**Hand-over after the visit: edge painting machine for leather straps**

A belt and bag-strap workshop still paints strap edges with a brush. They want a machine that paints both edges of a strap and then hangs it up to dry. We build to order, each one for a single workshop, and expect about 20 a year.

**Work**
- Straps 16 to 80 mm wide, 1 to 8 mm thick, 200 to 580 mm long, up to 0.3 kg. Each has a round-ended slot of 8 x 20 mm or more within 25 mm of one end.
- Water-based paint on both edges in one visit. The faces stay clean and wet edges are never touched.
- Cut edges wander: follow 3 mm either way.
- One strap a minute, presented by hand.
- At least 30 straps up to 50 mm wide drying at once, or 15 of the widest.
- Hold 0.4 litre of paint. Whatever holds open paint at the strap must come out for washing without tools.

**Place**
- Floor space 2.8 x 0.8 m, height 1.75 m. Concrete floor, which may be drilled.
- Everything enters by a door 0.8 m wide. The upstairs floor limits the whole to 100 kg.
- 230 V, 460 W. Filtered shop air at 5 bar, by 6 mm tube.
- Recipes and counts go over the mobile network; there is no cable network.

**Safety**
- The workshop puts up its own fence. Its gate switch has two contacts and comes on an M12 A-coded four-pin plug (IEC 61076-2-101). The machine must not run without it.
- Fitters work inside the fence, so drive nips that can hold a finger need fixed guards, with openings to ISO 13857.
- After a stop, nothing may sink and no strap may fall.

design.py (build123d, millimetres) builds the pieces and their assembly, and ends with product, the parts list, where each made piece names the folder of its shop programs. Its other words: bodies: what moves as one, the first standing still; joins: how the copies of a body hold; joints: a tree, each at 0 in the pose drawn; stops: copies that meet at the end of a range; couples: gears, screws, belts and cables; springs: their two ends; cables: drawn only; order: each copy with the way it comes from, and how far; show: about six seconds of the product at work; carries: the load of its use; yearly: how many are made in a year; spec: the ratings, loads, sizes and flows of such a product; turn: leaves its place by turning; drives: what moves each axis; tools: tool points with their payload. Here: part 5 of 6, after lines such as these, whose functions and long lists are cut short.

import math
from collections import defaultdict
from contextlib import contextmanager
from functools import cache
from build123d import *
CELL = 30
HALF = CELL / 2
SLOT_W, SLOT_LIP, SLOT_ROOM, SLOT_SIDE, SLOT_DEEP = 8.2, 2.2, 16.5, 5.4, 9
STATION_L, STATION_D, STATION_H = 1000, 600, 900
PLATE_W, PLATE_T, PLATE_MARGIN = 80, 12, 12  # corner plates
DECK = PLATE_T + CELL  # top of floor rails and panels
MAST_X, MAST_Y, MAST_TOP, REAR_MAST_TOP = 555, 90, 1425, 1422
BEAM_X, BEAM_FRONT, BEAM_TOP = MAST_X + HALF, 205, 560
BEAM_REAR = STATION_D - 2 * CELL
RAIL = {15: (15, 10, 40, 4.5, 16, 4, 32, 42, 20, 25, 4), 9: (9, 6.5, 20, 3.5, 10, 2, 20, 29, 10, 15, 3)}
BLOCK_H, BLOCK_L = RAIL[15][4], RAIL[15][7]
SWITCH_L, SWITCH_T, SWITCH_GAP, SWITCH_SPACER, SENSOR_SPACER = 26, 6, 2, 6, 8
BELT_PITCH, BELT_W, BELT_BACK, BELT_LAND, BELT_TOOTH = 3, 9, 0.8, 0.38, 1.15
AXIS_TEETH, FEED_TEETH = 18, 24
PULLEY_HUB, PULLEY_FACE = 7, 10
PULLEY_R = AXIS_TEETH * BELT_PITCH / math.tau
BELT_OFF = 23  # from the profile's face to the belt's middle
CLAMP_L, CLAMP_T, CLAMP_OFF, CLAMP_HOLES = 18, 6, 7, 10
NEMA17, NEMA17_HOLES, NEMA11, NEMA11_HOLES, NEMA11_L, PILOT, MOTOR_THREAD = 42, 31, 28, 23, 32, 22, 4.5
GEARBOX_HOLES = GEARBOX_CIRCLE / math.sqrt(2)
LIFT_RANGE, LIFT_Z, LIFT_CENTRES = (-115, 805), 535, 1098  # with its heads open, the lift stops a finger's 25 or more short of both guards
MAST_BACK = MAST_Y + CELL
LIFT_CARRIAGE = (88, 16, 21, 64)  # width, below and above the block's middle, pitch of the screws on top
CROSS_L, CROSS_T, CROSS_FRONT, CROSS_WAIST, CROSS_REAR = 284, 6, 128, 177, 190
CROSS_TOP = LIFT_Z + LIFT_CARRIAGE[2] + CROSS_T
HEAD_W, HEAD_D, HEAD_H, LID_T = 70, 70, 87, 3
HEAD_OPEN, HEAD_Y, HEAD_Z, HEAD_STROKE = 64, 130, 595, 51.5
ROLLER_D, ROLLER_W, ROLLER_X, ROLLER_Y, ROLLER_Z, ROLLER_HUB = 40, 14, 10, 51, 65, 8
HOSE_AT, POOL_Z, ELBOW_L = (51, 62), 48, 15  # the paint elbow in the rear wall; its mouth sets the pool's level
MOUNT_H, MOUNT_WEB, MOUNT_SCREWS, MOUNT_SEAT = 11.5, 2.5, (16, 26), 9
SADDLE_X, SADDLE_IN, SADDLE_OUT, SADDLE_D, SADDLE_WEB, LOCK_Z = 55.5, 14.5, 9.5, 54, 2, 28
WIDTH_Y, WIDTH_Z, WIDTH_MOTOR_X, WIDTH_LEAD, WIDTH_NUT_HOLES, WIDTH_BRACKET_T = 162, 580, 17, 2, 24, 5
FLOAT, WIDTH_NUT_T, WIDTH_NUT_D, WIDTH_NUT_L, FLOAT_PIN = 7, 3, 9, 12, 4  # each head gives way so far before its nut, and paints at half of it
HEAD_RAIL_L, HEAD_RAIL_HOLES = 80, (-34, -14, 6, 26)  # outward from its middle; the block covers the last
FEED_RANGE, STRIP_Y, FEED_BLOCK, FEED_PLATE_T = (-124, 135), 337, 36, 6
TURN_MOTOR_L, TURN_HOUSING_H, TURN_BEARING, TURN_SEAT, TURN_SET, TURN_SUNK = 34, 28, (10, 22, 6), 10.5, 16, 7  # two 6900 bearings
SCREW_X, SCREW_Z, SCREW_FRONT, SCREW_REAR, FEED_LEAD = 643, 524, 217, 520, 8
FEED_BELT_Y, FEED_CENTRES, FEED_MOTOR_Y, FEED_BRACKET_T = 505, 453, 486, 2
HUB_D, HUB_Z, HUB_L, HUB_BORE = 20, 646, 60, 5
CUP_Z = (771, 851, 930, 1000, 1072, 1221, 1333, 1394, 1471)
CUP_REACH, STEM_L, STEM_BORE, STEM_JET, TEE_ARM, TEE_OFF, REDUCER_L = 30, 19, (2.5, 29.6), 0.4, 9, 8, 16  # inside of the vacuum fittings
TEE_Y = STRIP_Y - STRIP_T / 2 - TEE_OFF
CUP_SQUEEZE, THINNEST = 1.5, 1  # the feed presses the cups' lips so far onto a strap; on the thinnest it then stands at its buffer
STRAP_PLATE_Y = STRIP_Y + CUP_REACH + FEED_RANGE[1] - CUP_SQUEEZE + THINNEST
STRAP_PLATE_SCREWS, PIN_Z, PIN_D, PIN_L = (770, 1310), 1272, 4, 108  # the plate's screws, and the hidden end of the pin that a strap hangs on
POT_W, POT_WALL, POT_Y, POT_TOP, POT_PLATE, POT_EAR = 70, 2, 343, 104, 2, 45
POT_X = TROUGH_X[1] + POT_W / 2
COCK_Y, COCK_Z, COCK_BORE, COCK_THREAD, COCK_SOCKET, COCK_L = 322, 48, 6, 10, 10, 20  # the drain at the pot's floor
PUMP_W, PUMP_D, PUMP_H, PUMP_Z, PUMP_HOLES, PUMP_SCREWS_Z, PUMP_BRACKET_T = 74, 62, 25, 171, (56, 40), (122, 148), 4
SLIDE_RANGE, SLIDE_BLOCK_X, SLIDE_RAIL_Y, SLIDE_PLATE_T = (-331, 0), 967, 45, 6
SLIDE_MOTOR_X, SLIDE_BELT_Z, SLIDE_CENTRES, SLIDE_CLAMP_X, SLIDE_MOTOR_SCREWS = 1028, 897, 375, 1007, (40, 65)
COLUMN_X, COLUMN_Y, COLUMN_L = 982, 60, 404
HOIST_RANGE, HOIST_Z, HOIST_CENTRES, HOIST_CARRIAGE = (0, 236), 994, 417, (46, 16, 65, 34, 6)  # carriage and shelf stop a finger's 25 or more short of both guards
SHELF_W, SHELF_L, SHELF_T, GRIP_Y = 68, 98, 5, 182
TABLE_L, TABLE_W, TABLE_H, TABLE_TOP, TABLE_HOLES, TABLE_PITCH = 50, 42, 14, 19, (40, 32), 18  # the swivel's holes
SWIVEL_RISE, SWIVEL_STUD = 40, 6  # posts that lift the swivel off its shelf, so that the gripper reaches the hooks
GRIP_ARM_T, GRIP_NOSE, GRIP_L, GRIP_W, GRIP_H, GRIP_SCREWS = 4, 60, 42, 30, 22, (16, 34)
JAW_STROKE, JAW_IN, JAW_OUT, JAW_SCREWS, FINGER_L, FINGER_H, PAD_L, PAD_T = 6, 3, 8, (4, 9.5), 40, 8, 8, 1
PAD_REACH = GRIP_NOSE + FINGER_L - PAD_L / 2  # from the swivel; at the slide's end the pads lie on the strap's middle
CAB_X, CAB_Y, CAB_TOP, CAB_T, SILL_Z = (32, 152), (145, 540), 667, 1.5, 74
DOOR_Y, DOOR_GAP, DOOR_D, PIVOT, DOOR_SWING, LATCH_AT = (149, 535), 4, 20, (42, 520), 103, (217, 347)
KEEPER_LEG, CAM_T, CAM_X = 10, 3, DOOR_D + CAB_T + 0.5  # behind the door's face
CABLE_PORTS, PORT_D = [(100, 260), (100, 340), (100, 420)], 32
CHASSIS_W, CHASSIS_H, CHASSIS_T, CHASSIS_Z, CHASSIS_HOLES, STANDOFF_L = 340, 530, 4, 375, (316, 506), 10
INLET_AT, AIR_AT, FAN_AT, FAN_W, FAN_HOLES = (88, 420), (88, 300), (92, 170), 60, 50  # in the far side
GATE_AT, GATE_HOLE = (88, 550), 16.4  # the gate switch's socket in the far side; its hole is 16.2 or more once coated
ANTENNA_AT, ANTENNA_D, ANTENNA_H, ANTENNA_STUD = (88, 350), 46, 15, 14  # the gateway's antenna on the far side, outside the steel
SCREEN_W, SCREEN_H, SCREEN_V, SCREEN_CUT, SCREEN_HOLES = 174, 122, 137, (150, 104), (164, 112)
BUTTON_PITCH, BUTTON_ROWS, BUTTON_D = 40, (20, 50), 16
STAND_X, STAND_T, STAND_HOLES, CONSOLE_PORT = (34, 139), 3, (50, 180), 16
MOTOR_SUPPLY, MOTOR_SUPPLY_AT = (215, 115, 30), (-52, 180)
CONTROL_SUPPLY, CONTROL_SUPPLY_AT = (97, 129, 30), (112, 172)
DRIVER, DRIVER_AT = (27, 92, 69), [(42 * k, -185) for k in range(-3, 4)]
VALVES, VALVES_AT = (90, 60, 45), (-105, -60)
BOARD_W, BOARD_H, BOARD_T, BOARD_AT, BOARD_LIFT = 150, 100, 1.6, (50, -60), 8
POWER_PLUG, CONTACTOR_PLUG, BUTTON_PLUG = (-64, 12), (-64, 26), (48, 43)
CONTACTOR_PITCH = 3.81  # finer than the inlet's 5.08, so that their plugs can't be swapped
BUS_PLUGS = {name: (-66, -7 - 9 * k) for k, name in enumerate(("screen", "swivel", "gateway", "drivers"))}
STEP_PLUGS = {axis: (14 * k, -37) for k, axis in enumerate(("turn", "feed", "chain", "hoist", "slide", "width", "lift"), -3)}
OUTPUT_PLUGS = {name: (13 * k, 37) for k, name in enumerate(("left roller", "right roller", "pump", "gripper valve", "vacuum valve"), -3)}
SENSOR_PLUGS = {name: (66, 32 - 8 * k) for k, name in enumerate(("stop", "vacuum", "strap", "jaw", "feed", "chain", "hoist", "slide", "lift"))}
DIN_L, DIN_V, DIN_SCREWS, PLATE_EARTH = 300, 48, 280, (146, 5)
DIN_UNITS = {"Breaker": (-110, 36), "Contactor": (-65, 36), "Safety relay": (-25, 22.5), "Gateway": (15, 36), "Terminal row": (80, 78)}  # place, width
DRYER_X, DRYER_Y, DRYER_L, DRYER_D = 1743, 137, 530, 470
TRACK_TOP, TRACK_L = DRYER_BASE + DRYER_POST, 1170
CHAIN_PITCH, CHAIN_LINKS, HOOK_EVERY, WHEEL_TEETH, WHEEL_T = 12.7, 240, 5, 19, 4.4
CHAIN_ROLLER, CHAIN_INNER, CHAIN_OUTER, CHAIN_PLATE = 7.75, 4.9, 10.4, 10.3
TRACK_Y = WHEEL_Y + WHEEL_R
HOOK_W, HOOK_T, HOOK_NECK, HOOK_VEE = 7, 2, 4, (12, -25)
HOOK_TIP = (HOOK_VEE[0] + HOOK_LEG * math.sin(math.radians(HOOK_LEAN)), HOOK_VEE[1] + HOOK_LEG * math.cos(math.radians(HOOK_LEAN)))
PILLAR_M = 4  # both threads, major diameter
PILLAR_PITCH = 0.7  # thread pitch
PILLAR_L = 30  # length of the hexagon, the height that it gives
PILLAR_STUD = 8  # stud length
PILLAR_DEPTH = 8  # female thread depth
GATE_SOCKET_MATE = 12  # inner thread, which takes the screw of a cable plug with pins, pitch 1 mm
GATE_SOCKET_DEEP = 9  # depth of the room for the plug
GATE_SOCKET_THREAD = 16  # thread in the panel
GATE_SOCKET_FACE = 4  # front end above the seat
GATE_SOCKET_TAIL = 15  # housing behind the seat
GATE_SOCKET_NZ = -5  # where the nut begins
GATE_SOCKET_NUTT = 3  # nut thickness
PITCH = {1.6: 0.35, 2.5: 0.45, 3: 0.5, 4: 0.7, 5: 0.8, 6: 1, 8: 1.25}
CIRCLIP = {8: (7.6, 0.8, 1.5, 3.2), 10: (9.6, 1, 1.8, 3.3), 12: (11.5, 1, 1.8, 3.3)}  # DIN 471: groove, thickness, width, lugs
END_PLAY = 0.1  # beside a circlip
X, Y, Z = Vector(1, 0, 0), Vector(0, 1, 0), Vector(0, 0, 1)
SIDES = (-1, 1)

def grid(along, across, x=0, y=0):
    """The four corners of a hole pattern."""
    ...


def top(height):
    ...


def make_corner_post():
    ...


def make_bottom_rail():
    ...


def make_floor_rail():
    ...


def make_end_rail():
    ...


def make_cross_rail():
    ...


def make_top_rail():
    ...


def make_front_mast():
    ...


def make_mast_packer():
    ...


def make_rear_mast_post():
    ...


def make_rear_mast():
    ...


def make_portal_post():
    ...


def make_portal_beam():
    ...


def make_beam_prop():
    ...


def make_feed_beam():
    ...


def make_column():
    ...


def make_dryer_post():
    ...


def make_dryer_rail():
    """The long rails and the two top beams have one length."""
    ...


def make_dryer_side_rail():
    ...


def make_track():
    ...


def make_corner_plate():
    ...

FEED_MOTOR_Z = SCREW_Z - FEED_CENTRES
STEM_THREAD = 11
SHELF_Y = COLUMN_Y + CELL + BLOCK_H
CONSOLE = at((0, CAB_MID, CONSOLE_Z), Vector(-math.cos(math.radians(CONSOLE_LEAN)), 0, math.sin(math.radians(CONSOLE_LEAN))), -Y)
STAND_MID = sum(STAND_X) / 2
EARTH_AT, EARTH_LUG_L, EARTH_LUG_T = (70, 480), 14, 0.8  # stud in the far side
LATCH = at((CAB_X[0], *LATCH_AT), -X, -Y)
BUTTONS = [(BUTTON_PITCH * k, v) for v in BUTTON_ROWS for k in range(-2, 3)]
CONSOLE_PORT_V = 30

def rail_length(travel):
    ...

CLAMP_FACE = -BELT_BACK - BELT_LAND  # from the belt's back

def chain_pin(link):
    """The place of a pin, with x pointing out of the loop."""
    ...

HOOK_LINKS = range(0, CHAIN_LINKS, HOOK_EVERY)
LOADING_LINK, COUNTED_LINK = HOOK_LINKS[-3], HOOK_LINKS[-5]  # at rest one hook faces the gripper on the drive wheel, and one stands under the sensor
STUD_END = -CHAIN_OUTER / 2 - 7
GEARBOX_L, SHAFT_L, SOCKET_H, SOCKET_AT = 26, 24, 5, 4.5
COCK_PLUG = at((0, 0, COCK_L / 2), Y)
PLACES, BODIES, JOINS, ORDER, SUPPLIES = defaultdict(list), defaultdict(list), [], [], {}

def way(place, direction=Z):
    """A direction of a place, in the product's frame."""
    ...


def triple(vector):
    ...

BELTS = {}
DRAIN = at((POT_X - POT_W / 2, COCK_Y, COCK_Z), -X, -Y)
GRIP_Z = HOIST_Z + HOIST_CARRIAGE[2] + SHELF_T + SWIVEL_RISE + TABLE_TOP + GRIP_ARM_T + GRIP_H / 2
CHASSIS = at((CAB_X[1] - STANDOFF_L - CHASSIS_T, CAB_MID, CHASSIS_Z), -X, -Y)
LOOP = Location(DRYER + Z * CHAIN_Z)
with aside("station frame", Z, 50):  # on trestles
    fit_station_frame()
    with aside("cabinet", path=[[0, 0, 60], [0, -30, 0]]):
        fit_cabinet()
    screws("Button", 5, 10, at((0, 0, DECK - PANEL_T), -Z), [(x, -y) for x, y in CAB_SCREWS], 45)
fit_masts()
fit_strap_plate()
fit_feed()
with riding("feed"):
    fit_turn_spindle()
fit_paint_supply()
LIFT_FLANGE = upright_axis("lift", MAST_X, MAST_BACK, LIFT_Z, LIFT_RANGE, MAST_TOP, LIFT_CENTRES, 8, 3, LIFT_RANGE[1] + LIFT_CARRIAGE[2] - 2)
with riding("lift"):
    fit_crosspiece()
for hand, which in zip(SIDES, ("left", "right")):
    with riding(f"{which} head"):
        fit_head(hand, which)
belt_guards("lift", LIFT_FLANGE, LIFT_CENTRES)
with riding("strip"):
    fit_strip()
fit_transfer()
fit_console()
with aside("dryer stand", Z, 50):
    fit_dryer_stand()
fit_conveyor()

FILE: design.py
# ---------------------------------------------------------------- the pieces, their joints and their work

MADE = {
    ("aluminium 6063-T6", "#a4a6a8 anodised aluminium"): [
        "Corner post", "Bottom rail", "Floor rail", "End rail", "Cross rail", "Top rail", "Front mast", "Mast packer", "Rear mast post", "Rear mast",
        "Portal post", "Portal beam", "Beam prop", "Feed beam", "Column", "Dryer post", "Dryer rail", "Dryer side rail", "Track"],
    ("aluminium 6061-T6", "aluminium"): [
        "Corner plate", "Splice plate", "Strap plate", "Plate spacer", "Slide motor plate", "Idler plate", "Idler spacer", "Short idler spacer", "Lift carriage",
        "Hoist carriage", "Belt anchor", "Crosspiece", "Width bracket", "Saddle", "Roller motor mount", "Front hanger", "Rear hanger", "Slide plate",
        "Shelf", "Gripper arm", "Finger", "Idler arm", "Drive arm", "Tie bar", "Wheel spacer", "Stop block"],
    ("aluminium 6061-T6", "#3a3a3c anodised aluminium"): ["Lift motor plate", "Hoist motor plate", "Feed plate", "Nut arm", "Turn housing", "Drive housing"],
    ("aluminium 7075-T6", "aluminium"): ["Strip"],
    ("alloy steel 42CrMo4", "nickel"): ["Strip hub"],
    ("mild steel S235", "zinc steel"): ["Foot plate"],
    ("aluminium 5052-H32", "#7c7c7c paint"): ["Left panel", "Right panel"],
    ("aluminium 5052-H32", "aluminium"): ["Doctor lug", "Pump bracket", "Chassis", "Cable duct", "Button plate"],
    ("stainless steel 304", "stainless steel"): [
        "Doctor", "Strip loop", "Feed motor bracket", "Trough", "Trough end", "Trough outlet", "Trough cover", "Pot", "Pot base", "Pot top", "Latch cam", "Hook",
        "Float spring", "Doctor spring"],
    ("stainless steel 303", "stainless steel"): ["Roller", "Roller shaft", "Cover screw", "Drive shaft"],
    ("brass C360", "nickel"): ["Cup stem"],
    ("acetal (POM)", "black plastic"): ["Left head body", "Right head body", "Head lid", "Tray"],
    ("steel DC01", "#b4b4b4 paint"): ["Cabinet shell", "Cabinet floor", "Cabinet top", "Latch keeper", "Console", "Console back", "Console stand"],
    ("steel DC01", "#2a2a2a paint"): ["Door"],
    ("HDPE", "#505050 plastic"): ["Wear strip"],
    ("rubber NBR", "black rubber"): ["Finger pad", "Buffer"],
    ("FR4", "green plastic"): ["Controller board"],
    ("PA12", "#a4a6a8 plastic"): ["Lift pulley guard", "Hoist pulley guard", "Idler guard"],
    ("PC", "clear"): ["Chain guard", "Near chain cover", "Far chain cover"],
}
PIECES = {name: {"folder": name.lower().replace(" ", "_"), "material": material, "finish": finish} for (material, finish), names in MADE.items() for name in names}


def threads(d, points, z0, z1, male=False, pitch=None):
    return [{"male": male, "d": d, "pitch": pitch or PITCH[d], "from": [x, y, z0], "to": [x, y, z1]} for x, y in points]


def side_thread(d, inner, outer, x, z, turn=0):
    """A tapped hole along y."""
    ends = [triple(Vector(x, y, z).rotate(Axis.Z, turn)) for y in (outer, inner)]
    return [{"male": False, "d": d, "pitch": PITCH[d], "from": ends[0], "to": ends[1]}]


def buy(sold_as, *parts, **words):
    """A bought unit; each part is (name, material, finish, grams) and its threads, if it has any."""
    for name, material, finish, grams, *tapped in parts:
        PIECES[name] = {"bought": sold_as, "material": material, "finish": finish, "grams": grams, **({"threads": tapped[0]} if tapped else {}), **words}


ON_AXIS = [(0, 0)]
PIECES["Cover screw"]["threads"] = threads(6, ON_AXIS, -3, -9, True)
PIECES["Cup stem"]["threads"] = threads(5, ON_AXIS, -4, -STEM_THREAD, True)
MOTORS = {  # length, geared, ways of the socket (4 phase, 6 encoder, 2 brake), grams, what it is
    "Lift": (102, True, 12, 790, "closed-loop stepper motor NEMA 17, 48 V 1.7 A, 0.55 N m, with 3.7:1 planetary gearbox, 1000-line encoder and 24 V spring-applied brake"),
    "Hoist": (64, False, 6, 460, "stepper motor NEMA 17, 48 V 1.5 A, 0.42 N m, with 24 V spring-applied brake"),
    "Slide": (60, False, 4, 500, "stepper motor NEMA 17, 42 x 60, 48 V 2.1 A, 0.65 N m"),
    "Turn": (TURN_MOTOR_L, False, 10, 200, "stepper motor NEMA 17, 48 V 1.2 A, 0.2 N m, with absolute encoder and tapped rear cap"),
    "Feed": (40, False, 4, 290, "stepper motor NEMA 17, 42 x 40, 48 V 1.5 A, 0.42 N m"),
    "Chain": (80, True, 4, 620, "stepper motor NEMA 17, 48 V 1.7 A, 0.55 N m, with 19:1 planetary gearbox and keyed shaft"),
}
for axis, (length, geared, _, grams, sold_as) in MOTORS.items():
    tapped = threads(3, grid(*[GEARBOX_HOLES if geared else NEMA17_HOLES] * 2), 0, -MOTOR_THREAD) + threads(3, grid(NEMA17_HOLES, NEMA17_HOLES), -length, MOTOR_THREAD - length)
    buy(sold_as, (f"{axis} motor", "laminated steel", "black paint", grams - length, tapped), (f"{axis} motor shaft", "stainless steel 303", "ground steel", length))
TRAVELS = {"Lift": LIFT_RANGE, "Feed": FEED_RANGE, "Slide": SLIDE_RANGE, "Hoist": HOIST_RANGE}
for axis, size, length in [(axis, 15, rail_length(travel)) for axis, travel in TRAVELS.items()] + [("Head", 9, HEAD_RAIL_L)]:
    buy(f"profile rail and carriage miniature {size}, standard, {length} long", (f"{axis} rail", "bearing steel", "ground steel", round(length * (1.06 if size == 15 else 0.38))),
        (f"{axis} block", "bearing steel", "ground steel", 59 if size == 15 else 16, threads(3, grid(*RAIL[size][8:10]), RAIL[size][4], RAIL[size][4] - RAIL[size][10] - 0.5)))
LOOPS = {"Lift": (AXIS_TEETH, LIFT_CENTRES), "Feed": (FEED_TEETH, FEED_CENTRES), "Slide": (AXIS_TEETH, SLIDE_CENTRES), "Hoist": (AXIS_TEETH, HOIST_CENTRES)}
for axis, (teeth, centres) in LOOPS.items():
    length = 2 * centres + teeth * BELT_PITCH
    buy(f"timing belt round-tooth 3 mm, 9 wide, endless, {length} long", (f"{axis} belt", "rubber", "black rubber", round(0.022 * length)), flexible=True)
for teeth in (AXIS_TEETH, FEED_TEETH):
    for bore in (5, 8):
        buy(f"toothed pulley {teeth}-3M-09 with two flanges and hub, bore {bore}", (f"Pulley {teeth} bore {bore}", "aluminium 6061", "aluminium", teeth - bore - 2, side_thread(3, bore / 2, 8, 0, PULLEY_HUB / 2)))
for d in (3, 4, 5, 6):
    buy(f"hammer nut for profile 30, slot 8, M{d}, steel", (f"Hammer nut M{d}", "mild steel", "zinc steel", 3.5, threads(d, ON_AXIS, 1.6, -4.2)))
for d, pitch in ((8, 1), (12, 1), (16, 1), (PORT_D, 1.5)):
    buy(f"panel nut M{d} x {pitch}", (f"Ring nut M{d}", "brass", "nickel", d / 6, threads(d, ON_AXIS, 0, 3, pitch=pitch)))
for d, (groove, thickness, *_) in CIRCLIP.items():
    buy(f"shaft circlip DIN 471 {d} x {thickness}, groove {groove} x {thickness + END_PLAY:.1f}", (f"Circlip {d}", "spring steel", "blackened steel", d / 30), flexible=True)
for d in (5, 8):
    buy(f"wedge-locking washer pair M{d}", (f"Lock washer M{d}", "hardened steel", "zinc steel", d / 8))
buy("toothed idler pulley HTD 3M, 18 teeth, on sealed ball bearings, bore 5", ("Idler", "aluminium 6061", "aluminium", 6), ("Idler sleeve", "bearing steel", "ground steel", 4))

buy("toothed clamp plate for a 9 mm HTD 3M belt", ("Belt clamp", "aluminium 6061", "aluminium", 5, threads(3, [(side * CLAMP_HOLES / 2, CLAMP_OFF) for side in SIDES], 0, CLAMP_FACE - CLAMP_T)))
buy("BEARING 625", ("Feed bearing outer ring", "bearing steel", "ground steel", 4), ("Feed bearing inner ring", "bearing steel", "ground steel", 1.5))
buy("BEARING 6900", ("Turn bearing outer ring", "bearing steel", "ground steel", 6.5), ("Turn bearing inner ring", "bearing steel", "ground steel", 3))
buy("flanged ball bearing F6900-2RS, stainless, sealed, 10 x 22 x 6", ("Strip bearing outer ring", "stainless steel 440C", "ground steel", 8), ("Strip bearing inner ring", "stainless steel 440C", "ground steel", 3))
buy("flanged ball bearing F688-2RS, stainless, sealed, 8 x 16 x 5", ("Roller bearing outer ring", "stainless steel 440C", "ground steel", 3.5), ("Roller bearing inner ring", "stainless steel 440C", "ground steel", 1.5))
buy("flanged ball bearing F6802-2RS, sealed, 15 x 24 x 5", ("Drive bearing outer ring", "bearing steel", "ground steel", 5.5), ("Drive bearing inner ring", "bearing steel", "ground steel", 3))
buy("parallel key DIN6885 A 4 x 4 x 12, steel C45", ("Wheel key", "steel C45", "ground steel", 1.4))
buy("shim ring DIN 988 12 x 18 x 1.5", ("Shim ring", "steel", "ground steel", 1.6))
buy(f"shoulder screw {FLOAT_PIN} x {FLOAT + WIDTH_NUT_T}, M3, stainless", ("Shoulder screw", "stainless steel 303", "stainless steel", 2.2, threads(3, ON_AXIS, 0, -7, True)))
buy("lead screw Tr8 x 8 with machined ends and flanged nut", ("Feed screw", "stainless steel 304", "stainless steel", 105), ("Feed nut", "bronze", "dark grey plastic", 12))
buy("twin lead screw stepper motor NEMA 11, 48 V 0.67 A, 0.06 N m, Tr5 x 2 left and right hand, with two nuts",
    ("Width motor", "laminated steel", "black paint", 95, threads(2.5, grid(NEMA11_HOLES, NEMA11_HOLES), 0, -MOTOR_THREAD)), ("Width screw", "stainless steel 303", "stainless steel", 55),
    ("Left width nut", "bronze", "bronze", 11), ("Right width nut", "bronze", "bronze", 11))
buy("gear motor N20 with closed gearbox, 12 V 0.2 A, 60 rpm, 0.045 N m", ("Roller gearbox", "brass", "brass", 4, threads(1.6, [(-4.5, 0), (4.5, 0)], 0, -2.6)), ("Roller motor", "steel", "zinc steel", 6), ("Roller motor shaft", "steel", "ground steel", 1))
buy("flat geared servo actuator with rotary table, 24 V 0.5 A, 0.3 N m, with absolute encoder and built-in driver, RS-485", ("Swivel body", "aluminium", "aluminium", 75),
    ("Swivel table", "steel", "ground steel", 45, threads(3, [(side * TABLE_PITCH / 2, 0) for side in SIDES], TABLE_TOP, TABLE_TOP - 4.4)))
buy(f"male-female hexagon standoff M3 x {SWIVEL_RISE} + {SWIVEL_STUD}, 5.5 across flats, brass",
    ("Swivel post", "brass", "nickel", 8.8, threads(3, ON_AXIS, 0, -SWIVEL_STUD, True) + threads(3, ON_AXIS, SWIVEL_RISE, SWIVEL_RISE - 8)))
buy("pneumatic parallel gripper actuator, bore 16, stroke 12, spring closed, 30 N, with jaw switch", ("Gripper", "aluminium", "aluminium", 85),
    ("Jaw", "stainless steel", "ground steel", 7, [t for x in JAW_SCREWS for t in side_thread(2.5, JAW_IN, JAW_OUT, x, 0)]))
buy("twin-channel peristaltic pump, reversible, with DC motor 24 V 15 W, 2 bar, with suction lance", ("Pump", "steel", "black paint", 330, threads(10, ON_AXIS, 0, 10, pitch=1)),
    ("Pump column", "stainless steel 304", "stainless steel", 120, threads(10, ON_AXIS, 0, 8, True, 1)))
buy("push-in bulkhead elbow for 4 mm tube, M8 x 1", ("Paint elbow", "stainless steel 316", "stainless steel", 10, threads(8, ON_AXIS, 0, ELBOW_L, True, 1)))
buy("weld-on socket M10 x 1, 14 x 10, stainless 304", ("Drain socket", "stainless steel 304", "stainless steel", 6, threads(COCK_THREAD, ON_AXIS, COCK_SOCKET, 0, pitch=1)))
buy("mini drain cock M10 x 1, bore 6, stainless, with PTFE seats and hose tail", ("Drain cock", "stainless steel 316", "stainless steel", 26, threads(COCK_THREAD, ON_AXIS, 0, -7, True, 1)),
    ("Drain lever", "stainless steel 316", "stainless steel", 8))
buy(f"hardened stainless shaft {PIN_D} x {PIN_L}, one end threaded M4", ("Hanging pin", "stainless steel 440C", "ground steel", 10.5, threads(4, ON_AXIS, 14, 0, True)))
buy("vacuum suction cup 12 mm, flat, polyurethane, push-on", ("Suction cup", "rubber", "#b8862c rubber", 0.4))
buy("push-in tee for 4 mm tube, swivelling, M5 female", ("Cup tee", "PBT", "#303030 plastic", 3, threads(5, ON_AXIS, 0, 5.5)))
buy("blanking plug for a 4 mm push-in fitting", ("Tee plug", "PBT", "#303030 plastic", 0.2))
buy("push-in reducer, 4 mm stem to 6 mm tube", ("Tube reducer", "PBT", "#303030 plastic", 2))
buy("polyurethane buffer 22 x 8 with M4 stud", ("Bumper", "polyurethane", "#f09010 plastic", 5, threads(4, ON_AXIS, 0, -8, True)))
buy("corner gusset 28 x 28 for profile 30, die-cast", ("Gusset", "aluminium A380", "aluminium", 17))
buy("end cap for profile 30 x 30", ("End cap", "PA6", "black plastic", 3))
buy("levelling foot M8 x 40, swivelling steel base 38 with anchor hole, rubber pad", ("Foot", "zinc steel", "zinc steel", 95, threads(8, ON_AXIS, 21, 62, True)), ("Foot pad", "rubber", "#9a3434 rubber", 5))
buy(f"roller chain 083, stainless, {CHAIN_LINKS} pitches, every fifth pin extended and threaded M3",
    ("Chain", "stainless steel 304", "#6a6a6a steel", 1350, threads(3, [triple(chain_pin(k).position)[:2] for k in HOOK_LINKS], -CHAIN_OUTER / 2, STUD_END, True)))
buy("idler sprocket 083, 19 teeth, with sealed ball bearing, bore 8", ("Idler wheel", "steel C45", "zinc steel", 110), ("Wheel ring", "bearing steel", "ground steel", 8))
buy("sprocket 083, 19 teeth, bore 12 with keyway 4, with hub", ("Drive wheel", "steel C45", "zinc steel", 130))
buy(f"male-female hexagon standoff M4 x {PILLAR_L} + {PILLAR_STUD}, 7 across flats, brass",
    ("Pillar", "brass", "nickel", 10.82, threads(PILLAR_M, ON_AXIS, -1.5 * PILLAR_PITCH, -PILLAR_STUD, True) + threads(PILLAR_M, ON_AXIS, PILLAR_L, PILLAR_L - PILLAR_DEPTH)))
buy("knurled thumb screw DIN 464 M4x10, stainless", ("Thumb screw", "stainless steel 303", "stainless steel", 8, threads(4, ON_AXIS, 0, -10, True)))
buy("knurled thumb screw M4x6 with an 18 mm collar, stainless", ("Doctor knob", "stainless steel 303", "stainless steel", 13, threads(4, ON_AXIS, 0, -6, True)))
buy("dog point set screw ISO 4028 M6x10", ("Pivot screw", "steel 45H", "zinc steel", 1.5, threads(6, ON_AXIS, 1, -5.4, True)))
buy("quarter-turn lever handle with key lock and friction detent, 8 mm square", ("Latch boss", "zinc", "chrome", 150, threads(4, [(0, -19), (0, 19)], 0, 8)), ("Latch handle", "zinc", "chrome", 140, threads(6, ON_AXIS, -CAM_X - 2.8, 8.2 - CAM_X)))
buy("inductive proximity sensor, flat, 24 V, NPN, 4 mm on all metals", ("Home switch", "PBT", "#484848 plastic", 6))
buy("photoelectric sensor with background suppression, flat, 24 V, NPN, set from 20 to 150 mm", ("Hook sensor", "PBT", "#484848 plastic", 6))
buy(f"distance sleeve for M3, 12 across, {SWITCH_SPACER} long", ("Switch spacer", "aluminium", "aluminium", 1.7))
buy(f"distance sleeve for M3, 12 across, {SENSOR_SPACER} long", ("Sensor spacer", "aluminium", "aluminium", 2.3))
buy(f"distance sleeve for M3, 5 across, {SLOT_DEEP} long", ("Guide sleeve", "brass", "nickel", 0.9))
buy("power supply 230 V to 48 V, 7.3 A, 350 W, cased, with mounting ears", ("Motor supply", "aluminium", "aluminium", 760))
buy("power supply 230 V to 24 V, 4.5 A, 108 W, cased, with mounting ears", ("Control supply", "aluminium", "aluminium", 340))
buy("stepper driver 20 to 50 V, 3 A, with encoder input, brake output and RS-485 for position and alarms", ("Stepper driver", "aluminium", "black paint", 130))
buy("valve island 24 V: a 5/2 solenoid valve and a switched vacuum ejector, 25 l/min, with vacuum switch", ("Valve island", "aluminium", "#3c6ea8 plastic", 380))
buy("DIN rail 35 x 7.5, 300 long", ("DIN rail", "galvanised steel", "zinc steel", 110))
buy("residual-current circuit breaker 230 V 6 A, 30 mA, with DIN rail clip", ("Breaker", "PA6 V0", "white plastic", 190))
buy("four-pole contactor 12 A, 24 V coil, with DIN rail clip", ("Contactor", "PA6 V0", "grey plastic", 220))
buy("two-channel safety relay 24 V, dual input, with DIN rail clip", ("Safety relay", "PA6 V0", "yellow plastic", 150))
buy("cloud gateway 24 V 3 W, RS-485 to mobile network, SMA socket, with DIN rail clip", ("Gateway", "PC-ABS V0", "dark grey plastic", 140))
buy("through-hole puck antenna for mobile networks, 698 to 2690 MHz, M12 x 1, with 0.5 m of RG174 and SMA plug", ("Antenna", "ABS", "black plastic", 45, threads(12, ON_AXIS, 0, -ANTENNA_STUD, True, 1)))
buy("row of 15 terminal blocks 2.5 mm2, each with DIN rail clip", ("Terminal row", "PA6 V0", "grey plastic", 150))
buy("IEC inlet C14 with switch, 4 A fuse and mains filter, 230 V", ("Inlet", "PA6 V0", "black plastic", 75))
buy("serrated lock washer DIN 6798 A 4.3", ("Earth lock washer", "spring steel", "zinc steel", 0.14))
buy("large or penny washer ISO7093 M4, 12 x 1, zinc steel", ("Large washer M4", "steel", "zinc steel", 0.8))
buy("heavy washer DIN 6340 M6, 17 x 3", ("Heavy washer M6", "hardened steel", "zinc steel", 4.6))
buy("flag ring terminal M4, 2.5 mm2, earth lug", ("Earth lug", "copper", "tin", 1.3))
buy("fan 24 V 2 W, 60 x 15", ("Fan", "PBT", "black plastic", 35))
buy("push-in bulkhead union for 6 mm tube, M12 x 1", ("Air inlet", "brass", "nickel", 18, threads(12, ON_AXIS, 0, -16, True, 1)))
buy("circular connector M12 A, 4 pins, panel, front mount, 250 V, 4 A",
    ("Gate socket shell", "brass", "nickel", 18, threads(GATE_SOCKET_THREAD, ON_AXIS, -GATE_SOCKET_TAIL, 0, True, 1.5) + threads(GATE_SOCKET_MATE, ON_AXIS, GATE_SOCKET_FACE - GATE_SOCKET_DEEP, GATE_SOCKET_FACE, pitch=1)),
    ("Gate socket insert", "PA66", "black plastic", 2), ("Gate socket contacts", "brass", "gold", 0.77),
    ("Gate socket nut", "brass", "nickel", 2.8, threads(GATE_SOCKET_THREAD, ON_AXIS, GATE_SOCKET_NZ, GATE_SOCKET_NZ + GATE_SOCKET_NUTT, pitch=1.5)))
buy(f"split cable gland M{PORT_D} x 1.5 for eight leads, low form", ("Cable gland", "PA6", "grey plastic", 22, threads(PORT_D, ON_AXIS, 0, -8, True, 1.5)))
buy(f"rubber grommet for a {CONSOLE_PORT} mm hole", ("Console grommet", "rubber", "black rubber", 1))
buy("touch screen panel 5.5 inch with function keys, 24 V 6 W, RS-485", ("Touch screen", "PC-ABS", "#4c4c50 plastic", 380, threads(3, grid(*SCREEN_HOLES), 0, 5)),
    ("Screen keypad", "PET", "#6a5f8c plastic", 8), ("Screen glass", "glass", "#a8a8a8 plastic", 12))
BARREL = threads(BUTTON_D, ON_AXIS, 0, -12, True, 1)
buy("selector switch 16 mm, two positions, 24 V 3 A", ("Selector", "PA6", "#8a8a8a plastic", 10, BARREL))
buy("emergency stop button 16 mm, twist release, 2 NC", ("Stop button", "PA6", "#b02020 plastic", 18, BARREL))
for colour in ("Green", "Red", "Yellow"):
    buy(f"panel push button 16 mm, momentary, 3 A, {colour.lower()}", (f"{colour} button", "stainless steel", "stainless steel", 14, BARREL), (f"{colour} cap", "PC", f"{colour.lower()} plastic", 0.4))
PIECES.update(SUPPLIES)
PIECES["Sunk screw M4x45"]["finish"] = "stainless steel"  # flush in the strap plate


def joint(name, kind, on, point, axis, travel=None, moves=None, **words):
    return {"name": name, "type": kind, "on": on, "moves": moves or name, "at": triple(point), "axis": triple(axis), **({"range": list(travel)} if travel else {}), **words}


JOINTS = [
    joint("lift", "slide", "frame", (MAST_X, MAST_BACK + BLOCK_H, LIFT_Z), Z, LIFT_RANGE),
    joint("width screw", "hinge", "lift", (MAST_X, WIDTH_Y, WIDTH_Z), X),
    *[joint(f"{name} head", "slide", "lift", (MAST_X + side * (HEAD_OPEN + SADDLE_X), WIDTH_Y, CROSS_TOP), X * -side, (0, HEAD_STROKE), f"{name} nut") for side, name in zip(SIDES, ("left", "right"))],
    *[joint(f"{name} float", "slide", f"{name} nut", (MAST_X + side * (HEAD_OPEN + SADDLE_X), WIDTH_Y, WIDTH_Z), X * side, (0, FLOAT), f"{name} head", after={"right head": 2 * FLOAT})
      for side, name in zip(SIDES, ("left", "right"))],
    *[joint(f"{name} roller", "hinge", f"{name} head", (MAST_X + side * (HEAD_OPEN + ROLLER_X), HEAD_Y + ROLLER_Y, HEAD_Z + ROLLER_Z), Y * -side) for side, name in zip(SIDES, ("left", "right"))],
    joint("feed", "slide", "frame", (MAST_X, STRIP_Y + FEED_BLOCK, BEAM_TOP + BLOCK_H), Y, FEED_RANGE),
    joint("feed screw", "hinge", "frame", (SCREW_X, FEED_BELT_Y, SCREW_Z), Y),
    joint("feed pulley", "hinge", "frame", (SCREW_X, FEED_BELT_Y, FEED_MOTOR_Z), Y),
    joint("turn", "hinge", "feed", (MAST_X, STRIP_Y, HUB_Z), Z, (0, 200), "strip"),  # it paints at 180
    joint("slide", "slide", "frame", (SLIDE_BLOCK_X, SLIDE_RAIL_Y, STATION_H + BLOCK_H), X, SLIDE_RANGE),
    joint("hoist", "slide", "slide", (COLUMN_X, SHELF_Y, HOIST_Z), Z, HOIST_RANGE),
    joint("swivel", "hinge", "hoist", (COLUMN_X, GRIP_Y, GRIP_Z), -Z, (0, 180)),
    joint("front jaw", "slide", "swivel", (COLUMN_X - GRIP_NOSE, GRIP_Y - JAW_OUT, GRIP_Z), -Y, (0, JAW_STROKE)),
    joint("rear jaw", "slide", "swivel", (COLUMN_X - GRIP_NOSE, GRIP_Y + JAW_OUT, GRIP_Z), Y, (0, JAW_STROKE)),
    *[joint(f"{axis} {wheel}", "hinge", belt["on"], point + Y * BELT_OFF, Y if axis == "slide" else -Y) for axis, belt in BELTS.items() for wheel, point in zip(("pulley", "idler"), belt["at"])],
    joint("chain", "hinge", "frame", PLACES["Drive wheel"][0].position, Z),
    *[joint(f"chain idler {k}", "hinge", "frame", place.position, Z) for k, place in enumerate(PLACES["Idler wheel"], 1)],
    joint("door", "hinge", "frame", (*PIVOT, SILL_Z), -Z, (0, DOOR_SWING), after={"latch": 90}, holds_by="hand"),
    joint("latch", "hinge", "door", LATCH.position, -X, (0, 90), holds_by=["Latch boss-1", "Latch handle-1"]),
    joint("drain", "hinge", "frame", (DRAIN * top(COCK_SOCKET) * COCK_PLUG).position, Z, holds_by=["Drain cock-1", "Drain lever-1"]),
]
COUPLES = [
    *[{"follows": f"{axis} pulley", "drive": axis, "ratio": math.degrees(1 / PULLEY_R), "between": [belt["pulley"], belt["clamp"]], "belt": belt["belt"]} for axis, belt in BELTS.items()],
    *[{"follows": f"{axis} idler", "drive": f"{axis} pulley", "between": [belt["idler"], belt["pulley"]], "belt": belt["belt"]} for axis, belt in BELTS.items()],
    {"follows": "width screw", "drive": "right head", "ratio": 360 / WIDTH_LEAD, "between": ["Width screw-1", "Right width nut-1"], "unit": True},
    {"follows": "left head", "drive": "width screw", "ratio": WIDTH_LEAD / 360, "between": ["Left width nut-1", "Width screw-1"], "unit": True},
    {"follows": "feed screw", "drive": "feed", "ratio": -360 / FEED_LEAD, "between": ["Feed screw-1", "Feed nut-1"], "unit": True},
    {"follows": "feed pulley", "drive": "feed screw", "between": [f"Pulley {FEED_TEETH} bore 5-1", f"Pulley {FEED_TEETH} bore 8-1"], "belt": "Feed belt-1"},
    *[{"follows": f"chain idler {k}", "drive": "chain", "between": [f"Idler wheel-{k}", "Drive wheel-1"], "belt": "Chain-1"} for k in (1, 2, 3)],
]


def drive(axis, fixed, moving, rated, peak, speed, brake=False):
    return {"joint": axis, "by": [fixed, moving], "rated": rated, "peak": peak, "speed": speed, "brake": brake}


# A stepper is rated at half its holding torque. Fixed guards shut the nips of lift belt, hoist belt and chain. Carriages and hooks travel
# in the open, so the drives get their supply only while the switch of the works' gate is plugged into the gate socket, and shut.
DRIVES = [
    drive("lift", "Lift motor-1", "Lift motor shaft-1", 100, 200, 400, True),
    drive("right head", "Width motor-1", "Width screw-1", 30, 60, 10),
    drive("left roller", "Roller gearbox-1", "Roller motor shaft-1", 0.045, 0.17, 360),
    drive("right roller", "Roller gearbox-2", "Roller motor shaft-2", 0.045, 0.17, 360),
    drive("feed", "Feed motor-1", "Feed motor shaft-1", 60, 120, 80),
    drive("turn", "Turn motor-1", "Turn motor shaft-1", 0.1, 0.2, 180),
    drive("slide", "Slide motor-1", "Slide motor shaft-1", 35, 70, 300),
    drive("hoist", "Hoist motor-1", "Hoist motor shaft-1", 24, 48, 100, True),
    drive("swivel", "Swivel body-1", "Swivel table-1", 0.3, 0.36, 180),
    drive("front jaw", "Gripper-1", "Jaw-1", 30, 36, 20),
    drive("rear jaw", "Gripper-1", "Jaw-2", 30, 36, 20),
    drive("chain", "Chain motor-1", "Chain motor shaft-1", 4.2, 7.5, 120),  # a full loop asks 2.8
]
COAT = 600  # a painting stroke, run at the rollers' rim speed of 125 mm a second so that they don't slip; only the way back is run at 400
COAT_TURN = round(math.degrees(2 * COAT / ROLLER_D))

# The cycle's places, for one strap. Over 68 wide, a strap is gripped up to 6 short of its middle; over 55 wide, it takes every second hook.
STRAP_W, STRAP_T = 55, 3
GRIP_DROP = 40  # the pads hold a strap so far under the top of its slot, just over a cup
PICK_UP = STRAP_PLATE_Y - STRAP_T + CUP_SQUEEZE - CUP_REACH - STRIP_Y
AT_ROLLERS = GRIP_Y + STRAP_T / 2 + CUP_REACH - STRIP_Y
ON_EDGE = HEAD_OPEN + ROLLER_X - ROLLER_D / 2 - STRAP_W / 2
HOOK_SEAT = (HOOK_VEE[0] + STRAP_T / 2 + 1, HOOK_VEE[1] + STRAP_T + 4.5)  # where the top of the slot comes to rest


def at_hook(out, height, back=0):
    """Slide, swivel and hoist that hold the top of the strap's slot at a place of the loading hook's outline; back draws the fingers off along the strap."""
    spot = (LOOP * chain_pin(LOADING_LINK) * Pos(out, back, height - CHAIN_OUTER / 2)).position
    angle = math.asin((spot.Y - GRIP_Y) / PAD_REACH)
    return {"slide": round(spot.X - PAD_REACH * math.cos(angle) - COLUMN_X, 1), "swivel": round(180 - math.degrees(angle), 1), "hoist": round(spot.Z - GRIP_DROP - GRIP_Z, 1)}


BEFORE_HOOK = at_hook(HOOK_TIP[0] + 6, HOOK_TIP[1] + 5)

# ---------------------------------------------------------------- cables and hoses

CABLES, PORT_LOADS = [], [0] * len(CABLE_PORTS)
LEAD, HOSE, EARTH = "#505050 rubber", "clear", "#78a028 rubber"
MOTOR_LEAD, SENSOR_LEAD, TUBE, ABREAST = 4, 2.5, 4, 4.2  # sheathed leads of two to four cores, air and paint tube, and their pitch side by side
UNDER = 7  # leads run under the frame at this height; the ties that hold them to rails, masts and carriages are left out


def cable(d, *route, finish=LEAD):
    """Along corner points, each rounded to four diameters; a body's name hands the rest of the way to that body."""
    body, corners = "frame", []
    for item in route:
        if isinstance(item, str):
            body = item
        else:
            corners.append((body, Vector(item)))
    legs = [b - a for (_, a), (_, b) in zip(corners, corners[1:])]
    room = [leg.length * (0.95 if k in (0, len(legs) - 1) else 0.5) for k, leg in enumerate(legs)]
    through = [(*corners[0], legs[0])]
    for k, (body, corner) in enumerate(corners[1:-1]):
        cut = min(max(2 * d, 4 * d * math.tan(math.radians(legs[k].get_angle(legs[k + 1])) / 2)), *room[k:k + 2])
        for leg, side in zip(legs[k:k + 2], SIDES):
            point = corner + leg.normalized() * side * cut
            if (point - through[-1][1]).length > 0.1:
                through.append((body, point, leg))
    through.append((*corners[-1], legs[-1]))
    CABLES.append({"d": d, "finish": finish, "through": [[body, triple(point), triple(leg.normalized())] for body, point, leg in through]})


def on_plate(u, v, w):
    return (CHASSIS * Pos(u, v, w)).position


def board_plug(point):
    return BOARD_AT[0] + point[0], BOARD_AT[1] + point[1], BOARD_LIFT + BOARD_T + 1


def din_terminal(name, side, offset=0):
    return DIN_UNITS[name][0] + offset, DIN_V + side * 33, 48


def module_terminal(size, middle, offset=0):
    return middle[0] + offset, middle[1] + 7 - size[1] / 2, size[2] - 12


def rising(terminal, level):
    return [on_plate(*terminal), on_plate(*terminal[:2], level)]


def wire(d, one, other, level=76, **words):
    """From terminal to terminal, in front of the units on the mounting plate."""
    cable(d, *rising(one, level), *rising(other, level)[::-1], **words)


def leaving(terminal, port, lane, level=84):
    """From a terminal down through a gland of the cabinet's floor, and under the panel to a lane along x."""
    k = PORT_LOADS[port]
    PORT_LOADS[port] += 1
    hole = Vector(CABLE_PORTS[port]) + Vector(7.5, 0).rotate(Axis.Z, 45 * k)
    start, out = rising(terminal, level)
    return [start, out, (out.X, out.Y, 118), hole + Z * 72, hole + Z * UNDER, (170, hole.Y, UNDER), (380, lane, UNDER)]


def from_driver(axis, port, lane):
    return leaving(module_terminal(DRIVER, DRIVER_AT[list(STEP_PLUGS).index(axis)], 5), port, lane, 78)


def from_sensor_plug(name, port, lane):
    return leaving(board_plug(SENSOR_PLUGS[name]), port, lane, 94 - 3 * list(SENSOR_PLUGS).index(name))


def into_motor(name, reach=18):
    length, side = (NEMA11_L, NEMA11) if name == "Width" else (MOTORS[name][0], NEMA17)
    return [(PLACES[f"{name} motor"][0] * Pos(0, -side / 2 - SOCKET_H - out, SOCKET_AT - length)).position for out in (reach, 0)]


def into_switch(k, name="Home switch"):
    return [(PLACES[name][k] * Pos(-SWITCH_L - out, 0, SWITCH_T / 2)).position for out in (12, 0)]


def into_lug(name):
    place = PLACES["Earth lug"][("plate", "cabinet", "door", "station", "dryer").index(name)]
    return [(place * Pos(EARTH_LUG_L - 4, 0, 5 + out)).position for out in (22, 0)]


def from_earth(port, lane):
    return leaving(din_terminal("Terminal row", -1, 30 + 2 * port), port, lane, 76)


def from_output(name, port, lane):
    return leaving(board_plug(OUTPUT_PLUGS[name]), port, lane)


def wire_cabinet():
    def row(side, k):
        return din_terminal("Terminal row", side, 5 * k)

    def in_console(*point):
        return (CONSOLE * Pos(*point)).position

    inlet, stud = Vector(INLET_AT[0], CAB_Y[1] - 40, INLET_AT[1]), into_lug("cabinet")[1]
    cable(5, inlet - Z * 12, inlet - Z * 12 - Y * 20, on_plate(-137, 33, 78), *rising(din_terminal("Breaker", -1, 8), 78)[::-1])
    cable(3, inlet + Z * 14, inlet + Z * 14 - Y * 14, stud - Y * 46, stud, finish=EARTH)
    cable(3, stud, stud - Y * 20, on_plate(-140, 105, 88), *rising(row(1, 7), 88)[::-1], finish=EARTH)
    cable(3, stud, stud - Y * 16, (80, 517, 450), (60, 503, 450), (60, 503, 540), "door", (44, 500, 590), *into_lug("door"), finish=EARTH)  # its bight pays out as the door opens
    frame = into_lug("station")[0]
    cable(3, *from_earth(0, frame.Y), (frame.X, frame.Y, UNDER), *into_lug("station"), finish=EARTH)
    wire(3, row(1, 5), module_terminal(MOTOR_SUPPLY, MOTOR_SUPPLY_AT, -66), 92, finish=EARTH)
    wire(3, row(1, 6), module_terminal(CONTROL_SUPPLY, CONTROL_SUPPLY_AT, -22), 68, finish=EARTH)
    wire(3, row(-1, 5), (PLATE_EARTH[0] + EARTH_LUG_L - 4, PLATE_EARTH[1], 5), 66, finish=EARTH)
    wire(5, din_terminal("Breaker", 1, -8), module_terminal(MOTOR_SUPPLY, MOTOR_SUPPLY_AT, -80))
    wire(5, din_terminal("Breaker", 1, 8), module_terminal(CONTROL_SUPPLY, CONTROL_SUPPLY_AT, -35), 82)
    wire(5, module_terminal(MOTOR_SUPPLY, MOTOR_SUPPLY_AT, -13), din_terminal("Contactor", 1), 72)
    wire(5, din_terminal("Contactor", -1), row(-1, -7), 82)
    wire(4, module_terminal(CONTROL_SUPPLY, CONTROL_SUPPLY_AT, 20), row(1, 4))
    wire(4, din_terminal("Safety relay", -1, -5), din_terminal("Contactor", -1, 10), 62)
    wire(4, row(1, 0), din_terminal("Safety relay", 1, 6), 70)
    gate, (relay, over) = Vector(GATE_AT[0], CAB_Y[1] - GATE_SOCKET_TAIL, GATE_AT[1]), rising(din_terminal("Safety relay", 1), 68)
    cable(4, gate, gate - Y * 30, (over.X, over.Y, gate.Z), over, relay)
    wire(4, row(1, -1), din_terminal("Gateway", 1), 62)
    wire(4, row(-1, 1), board_plug(POWER_PLUG), 66)
    wire(2.5, din_terminal("Safety relay", -1, 6), board_plug(SENSOR_PLUGS["stop"]), 60)
    for side in SIDES:
        wire(2.5, board_plug((CONTACTOR_PLUG[0] - side * CONTACTOR_PITCH / 2, CONTACTOR_PLUG[1])), din_terminal("Contactor", side, -10), 78)
    wire(2.5, din_terminal("Gateway", -1), board_plug(BUS_PLUGS["gateway"]), 72)
    antenna, (socket, before) = Vector(ANTENNA_AT[0], CAB_Y[1] - ANTENNA_STUD, ANTENNA_AT[1]), rising((DIN_UNITS["Gateway"][0], DIN_V, 66), 90)
    cable(2.8, antenna, antenna - Y * 25, (before.X, antenna.Y - 45, before.Z), before, socket)
    bus = [board_plug(BUS_PLUGS["drivers"])] + [(u + 5 * side, v + 19, DRIVER[2]) for u, v in DRIVER_AT for side in SIDES]
    for one, other in zip(bus[::2], bus[1::2]):
        wire(2.5, one, other, 84)
    wire(2.5, module_terminal(VALVES, VALVES_AT, 40), board_plug(SENSOR_PLUGS["vacuum"]), 50)
    for k, name in enumerate(("gripper valve", "vacuum valve")):
        wire(4, board_plug(OUTPUT_PLUGS[name]), module_terminal(VALVES, VALVES_AT, 16 + 8 * k), 54)
    for k, (plug, (u, v)) in enumerate(zip(STEP_PLUGS.values(), DRIVER_AT)):
        wire(2.5, board_plug(plug), (u, v + DRIVER[1] / 2 - 5, DRIVER[2]), 81)
        wire(4, row(-1, k - 6), module_terminal(DRIVER, (u, v), -5), 88)
    cable(MOTOR_LEAD, *rising(row(-1, 3), 58), on_plate(-130, -118, 58), (FAN_AT[0], CAB_Y[1] - 10, FAN_AT[1] + FAN_W), (FAN_AT[0], CAB_Y[1] - 10, FAN_AT[1] + FAN_W / 2))
    valves = on_plate(VALVES_AT[0] - VALVES[0] / 2, AIR_AT[1] - CHASSIS_Z + 4, 40)
    cable(5.9, (AIR_AT[0], CAB_Y[1] - 16, AIR_AT[1]), (AIR_AT[0], CAB_Y[1] - 24, AIR_AT[1]), valves + Y * 8, valves, finish=HOSE)
    ends = [(board_plug(BUS_PLUGS["screen"]), [(-20, 45, -36), (-20, 66, -20), (-20, SCREEN_V - SCREEN_CUT[1] / 2, -20)]),
            (din_terminal("Safety relay", 1, -5), [(*BUTTONS[5], -40), (*BUTTONS[5], -25)]), (board_plug(BUTTON_PLUG), [(*BUTTONS[8], -40), (*BUTTONS[8], -25)]),
            (din_terminal("Safety relay", 1, -9), [(*BUTTONS[4], -40), (*BUTTONS[4], -25)])]
    for (u, v), (terminal, end) in zip([(3.7 * k, 0) for k in (-1, 0, 1)] + [(0, -4)], ends):  # their places in the grommets
        start, out = rising(terminal, 96 - v)
        through = in_console(u, CONSOLE_PORT_V + v, -40)
        knee = through + way(CONSOLE) * ((STAND_MID + v - through.X) / way(CONSOLE).X)
        cable(3.5, start, out, (out.X, out.Y, 540), (knee.X, knee.Y, 630), knee, through, *(in_console(*p) for p in end))

def wire_lift():
    side, deck = MAST_X + HALF, CROSS_TOP - CROSS_T
    along, past_carriage = side + 3.2, MAST_X + LIFT_CARRIAGE[0] / 2 + 7
    clip, sag = deck + sum(LIFT_RANGE) / 2, deck - 86

    def lane(k):
        return MAST_Y - 22 + ABREAST * k

    def up_the_mast(k, y):
        x, behind_mast = MAST_X + 11 - 5 * k, MAST_BACK + 10
        return [(x - 40, 84 - 6 * k, UNDER), (x, behind_mast, UNDER), (x, behind_mast, 60 + 8 * k), (side + 8, behind_mast, 85 + 12 * k), (along, y, 170 + 10 * k)]

    def hanging_loop(k):
        """Clipped to the mast at half the travel, so that it rolls as the lift runs."""
        fixed, moving, high, low = lane(3 - k), MAST_Y + 17 + ABREAST * k, clip + ABREAST * k, sag - ABREAST * k
        return [(along, lane(k), sag + 10), (along, moving - 6, sag + 130), (along, moving - 6, high), (side + 9, fixed, high), (side + 9, fixed, low), (side + 12, moving, low),
                "lift", (side + 12, moving, deck - 20 - 5 * k)]

    def behind(hand, x, y, z):
        return MAST_X + hand * (HEAD_OPEN + x), HEAD_Y + HEAD_D + y, HEAD_Z + z

    def to_head(hand, name, k):
        z = deck - 3 - ABREAST * k
        across = [(past_carriage, WIDTH_Y + 5, z), (2 * MAST_X - past_carriage, WIDTH_Y + 5, z)] if hand < 0 else [(past_carriage, WIDTH_Y + 10, z)]
        return [(past_carriage, CROSS_FRONT + 3, z), *across, f"{name} head", behind(hand, 60, -4, z - HEAD_Z), behind(hand, 60, 4, -8)]

    cable(6.2, *from_driver("lift", 0, 84), *up_the_mast(0, lane(-1.2)), (along, lane(-1.2), MAST_TOP - 60), into_motor("Lift", 20)[0] - Z * 42, *into_motor("Lift", 20))
    cable(SENSOR_LEAD, *from_sensor_plug("lift", 0, 78), *up_the_mast(1, lane(5)), (along, lane(5), MAST_TOP - 120), *into_switch(1))
    cable(MOTOR_LEAD, *from_driver("width", 0, 72), *up_the_mast(2, lane(0)), *hanging_loop(0), into_motor("Width")[0] - Z * 24, *into_motor("Width"))
    for k, (hand, name) in enumerate(zip(SIDES, ("left", "right"))):
        cable(MOTOR_LEAD, *from_output(f"{name} roller", 0, 66 - 6 * k), *up_the_mast(3 + k, lane(1 + k)), *hanging_loop(1 + k), *to_head(hand, name, k),
              behind(hand, 34, 52, 46), behind(hand, ROLLER_X, 52, ROLLER_Z), behind(hand, ROLLER_X, MOUNT_H + 24, ROLLER_Z))
        outlet = Vector(POT_X - 30 + 8 * k, POT_Y - PUMP_D / 2, PUMP_Z + 8)
        cable(TUBE, outlet, outlet - Y * 30, (side + 8, MAST_BACK + 20, 200 + 8 * k), (along, lane(3 + k), 300), *hanging_loop(3 + k), *to_head(hand, name, 2 + k),
              behind(hand, HOSE_AT[0], 24, 20), behind(hand, HOSE_AT[0], 24, HOSE_AT[1]), behind(hand, HOSE_AT[0], -6, HOSE_AT[1]), finish=HOSE)


def wire_feed():
    along, bow = MAST_X + HALF + 3, MAST_X + 160

    def up_the_rear_mast(k, z):
        x, y, bay = MAST_X + 10 - 6 * k, BEAM_REAR + 8 + 6 * k, BEAM_REAR - CELL - 10
        return [(x - 35, bay + 16 + 6 * k, UNDER), (x, bay, UNDER), (x, bay, DECK + 13), (along + 3, BEAM_REAR - 10, 90 + 8 * k), (along, y, 150), (along, y, z)]

    def side_loop(k):
        """Bows out beside the beam, with length for the feed's whole travel."""
        z = BEAM_TOP + 30 + 6 * k
        return [*up_the_rear_mast(k, z), (bow, BEAM_REAR - 40, z), (bow, STRIP_Y + 63, z), "feed"]

    socket, pump = into_motor("Feed")[0], Vector(POT_X + 3, POT_Y + PUMP_D / 2, PUMP_Z + 14)
    cable(MOTOR_LEAD, *from_driver("feed", 2, 534), (socket.X, 534, UNDER), (socket.X, socket.Y, UNDER), *into_motor("Feed"))
    cable(MOTOR_LEAD, *from_output("pump", 2, BEAM_REAR), (pump.X, BEAM_REAR, UNDER), (pump.X, pump.Y + 26, UNDER), pump + Y * 26, pump)
    cable(5.6, *from_driver("turn", 2, 516), *side_loop(0), *into_motor("Turn", 50))
    cable(6, *leaving(module_terminal(VALVES, VALVES_AT, -35), 2, 522), *side_loop(1), *((MAST_X + x, STRIP_Y, BEAM_TOP + z) for x, z in ((75, 36), (35, 50), (31, 110))),
          "strip", (MAST_X, TEE_Y, CUP_Z[0] - 52), (MAST_X, TEE_Y, CUP_Z[0] - TEE_ARM - 4), finish=HOSE)
    cable(SENSOR_LEAD, *from_sensor_plug("feed", 2, 528), *up_the_rear_mast(2, into_switch(0)[0].Z), into_switch(0)[0] + Y * 52, *into_switch(0))
    for low, high in zip(CUP_Z, CUP_Z[1:]):
        past_pin = [(MAST_X, TEE_Y, low + 22), (MAST_X + 6, TEE_Y, PIN_Z), (MAST_X, TEE_Y, high - 22)] * (low < PIN_Z < high)
        cable(TUBE, "strip", (MAST_X, TEE_Y, low + 4), *past_pin, (MAST_X, TEE_Y, high - 4), finish=HOSE)


def wire_transfer():
    outside, column = STATION_L + 3, COLUMN_X + HALF + 3

    def up_the_post(k, z):
        y = PLATE_W + 40 - 5 * k  # behind the corner plate
        return [(880, 48 - 5 * k, UNDER), (905, y, UNDER), (outside + 6, y, UNDER), (outside + 6, y, 45), (outside, 50 - 5 * k, 110), (outside, 50 - 5 * k, z)]

    def rolling_loop(k):
        """The leads are laced into a band that stands on edge in the cable duct, and rolls along it at half the slide's pace."""
        z, x = 846 + 4.5 * k, 1032 - 4.5 * k
        return [*up_the_post(k, z - 30), (outside + 6, 72, z), (810, 72, z), (810, 108, z), "slide", (x, 108, z), (x, 108, 940)]

    def hanging_loop(k):
        x = column + 13 + ABREAST * k
        return [(x, 88, 975), (x, 85, 1078), (column, 85, 1133), (column, 85, 1203 + 5 * k), (x, 62, 1203 + 5 * k), (x, 62, 1023), (x, 98, 1023), "hoist", (x, 98, 1073)]

    cable(MOTOR_LEAD, *from_driver("slide", 1, 18), *up_the_post(6, 800), *into_motor("Slide"))
    cable(5, *from_driver("hoist", 1, 48), *rolling_loop(0), (column + 9, 45, 975), (column, 45, 1020), (column, 45, 1270), into_motor("Hoist", 16)[0] - Z * 34, *into_motor("Hoist", 16))
    cable(SENSOR_LEAD, *from_sensor_plug("hoist", 1, 43), *rolling_loop(1), (column + 9, 52, 975), into_switch(3)[0] - Z * 30, *into_switch(3))
    cable(SENSOR_LEAD, *from_sensor_plug("slide", 0, 13), *up_the_post(7, 840), (outside, -11, 875), (outside, -11, into_switch(2)[0].Z), *into_switch(2))
    table, tail = Vector(COLUMN_X + TABLE_L / 2, GRIP_Y, PLACES["Swivel body"][0].position.Z + TABLE_H / 2), Vector(COLUMN_X - GRIP_NOSE + GRIP_L, GRIP_Y, GRIP_Z)
    cable(MOTOR_LEAD, *leaving(board_plug(BUS_PLUGS["swivel"]), 1, 38), *rolling_loop(2), *hanging_loop(2), table + X * 16, table)
    for k, (d, start, finish) in enumerate(((MOTOR_LEAD, from_sensor_plug("jaw", 1, 33), LEAD), (TUBE, leaving(module_terminal(VALVES, VALVES_AT), 1, 28), HOSE))):
        port = tail + Y * (6 * k - 3)
        cable(d, *start, *rolling_loop(3 + k), *hanging_loop(k), (1002, 130, GRIP_Z + 33), (COLUMN_X, port.Y, GRIP_Z + 33), "swivel", (COLUMN_X, port.Y, GRIP_Z), port, finish=finish)


def wire_dryer():
    post, rear, track = DRYER_X - DRYER_L / 2 + HALF, DRYER_Y + DRYER_D / 2 + 3.5, DRYER_Y + TRACK_Y + HALF

    def to_the_track(k):
        y, z = rear + 7 * k, TRACK_TOP - 8 + 8 * k
        return [(760, 548 + 7 * k, UNDER), (900, y, UNDER), (1000, y, UNDER), (1060, y, 3.2), (post, y, 3.2), (post, y, z - 50), (post - 22, y, z), (post - 22, track + 10, z)]

    socket, sensor, lug = into_motor("Chain")[0], into_switch(0, "Hook sensor"), into_lug("dryer")
    cable(5, *from_driver("chain", 2, 548), *to_the_track(0), (1260, track + 10, TRACK_TOP - 8), (1200, track + 10, TRACK_TOP + 22), (socket.X, socket.Y, TRACK_TOP + 22), *into_motor("Chain"))
    cable(SENSOR_LEAD, *from_sensor_plug("chain", 2, 555), *to_the_track(1), sensor[0] + X * 40, *sensor)
    cable(3, *from_earth(2, 562), *to_the_track(2)[:4], (lug[0].X, lug[0].Y, 3.2), *lug, finish=EARTH)
    floor, eye, beam = to_the_track(3)[:4], into_switch(1, "Hook sensor"), TRACK_TOP + 8
    cable(SENSOR_LEAD, *from_sensor_plug("strap", 1, 569), *floor, (post + 10, floor[-1][1], 3.2), (post + 10, rear, 110), (post + 10, rear, beam - 40), (post + 18, rear, beam),
          (post + 18, eye[0].Y, beam), *eye)


wire_cabinet()
wire_lift()
wire_feed()
wire_transfer()
wire_dryer()


def placed(name, piece):
    return [place * piece for place in PLACES[name]]


if __name__ == "__main__":
    assembly = Compound(children=[
        *placed("Corner post", make_corner_post()),  # Corner post
        *placed("Bottom rail", make_bottom_rail()),  # Bottom rail
        *placed("Floor rail", make_floor_rail()),  # Floor rail
        *placed("End rail", make_end_rail()),  # End rail
        *placed("Cross rail", make_cross_rail()),  # Cross rail
        *placed("Top rail", make_top_rail()),  # Top rail
        *placed("Front mast", make_front_mast()),  # Front mast
        *placed("Mast packer", make_mast_packer()),  # Mast packer
        *placed("Rear mast post", make_rear_mast_post()),  # Rear mast post
        *placed("Rear mast", make_rear_mast()),  # Rear mast
        *placed("Portal post", make_portal_post()),  # Portal post
        *placed("Portal beam", make_portal_beam()),  # Portal beam
        *placed("Beam prop", make_beam_prop()),  # Beam prop
        *placed("Feed beam", make_feed_beam()),  # Feed beam
        *placed("Column", make_column()),  # Column
        *placed("Dryer post", make_dryer_post()),  # Dryer post
        *placed("Dryer rail", make_dryer_rail()),  # Dryer rail
        *placed("Dryer side rail", make_dryer_side_rail()),  # Dryer side rail
        *placed("Track", make_track()),  # Track
        *placed("Corner plate", make_corner_plate()),  # Corner plate
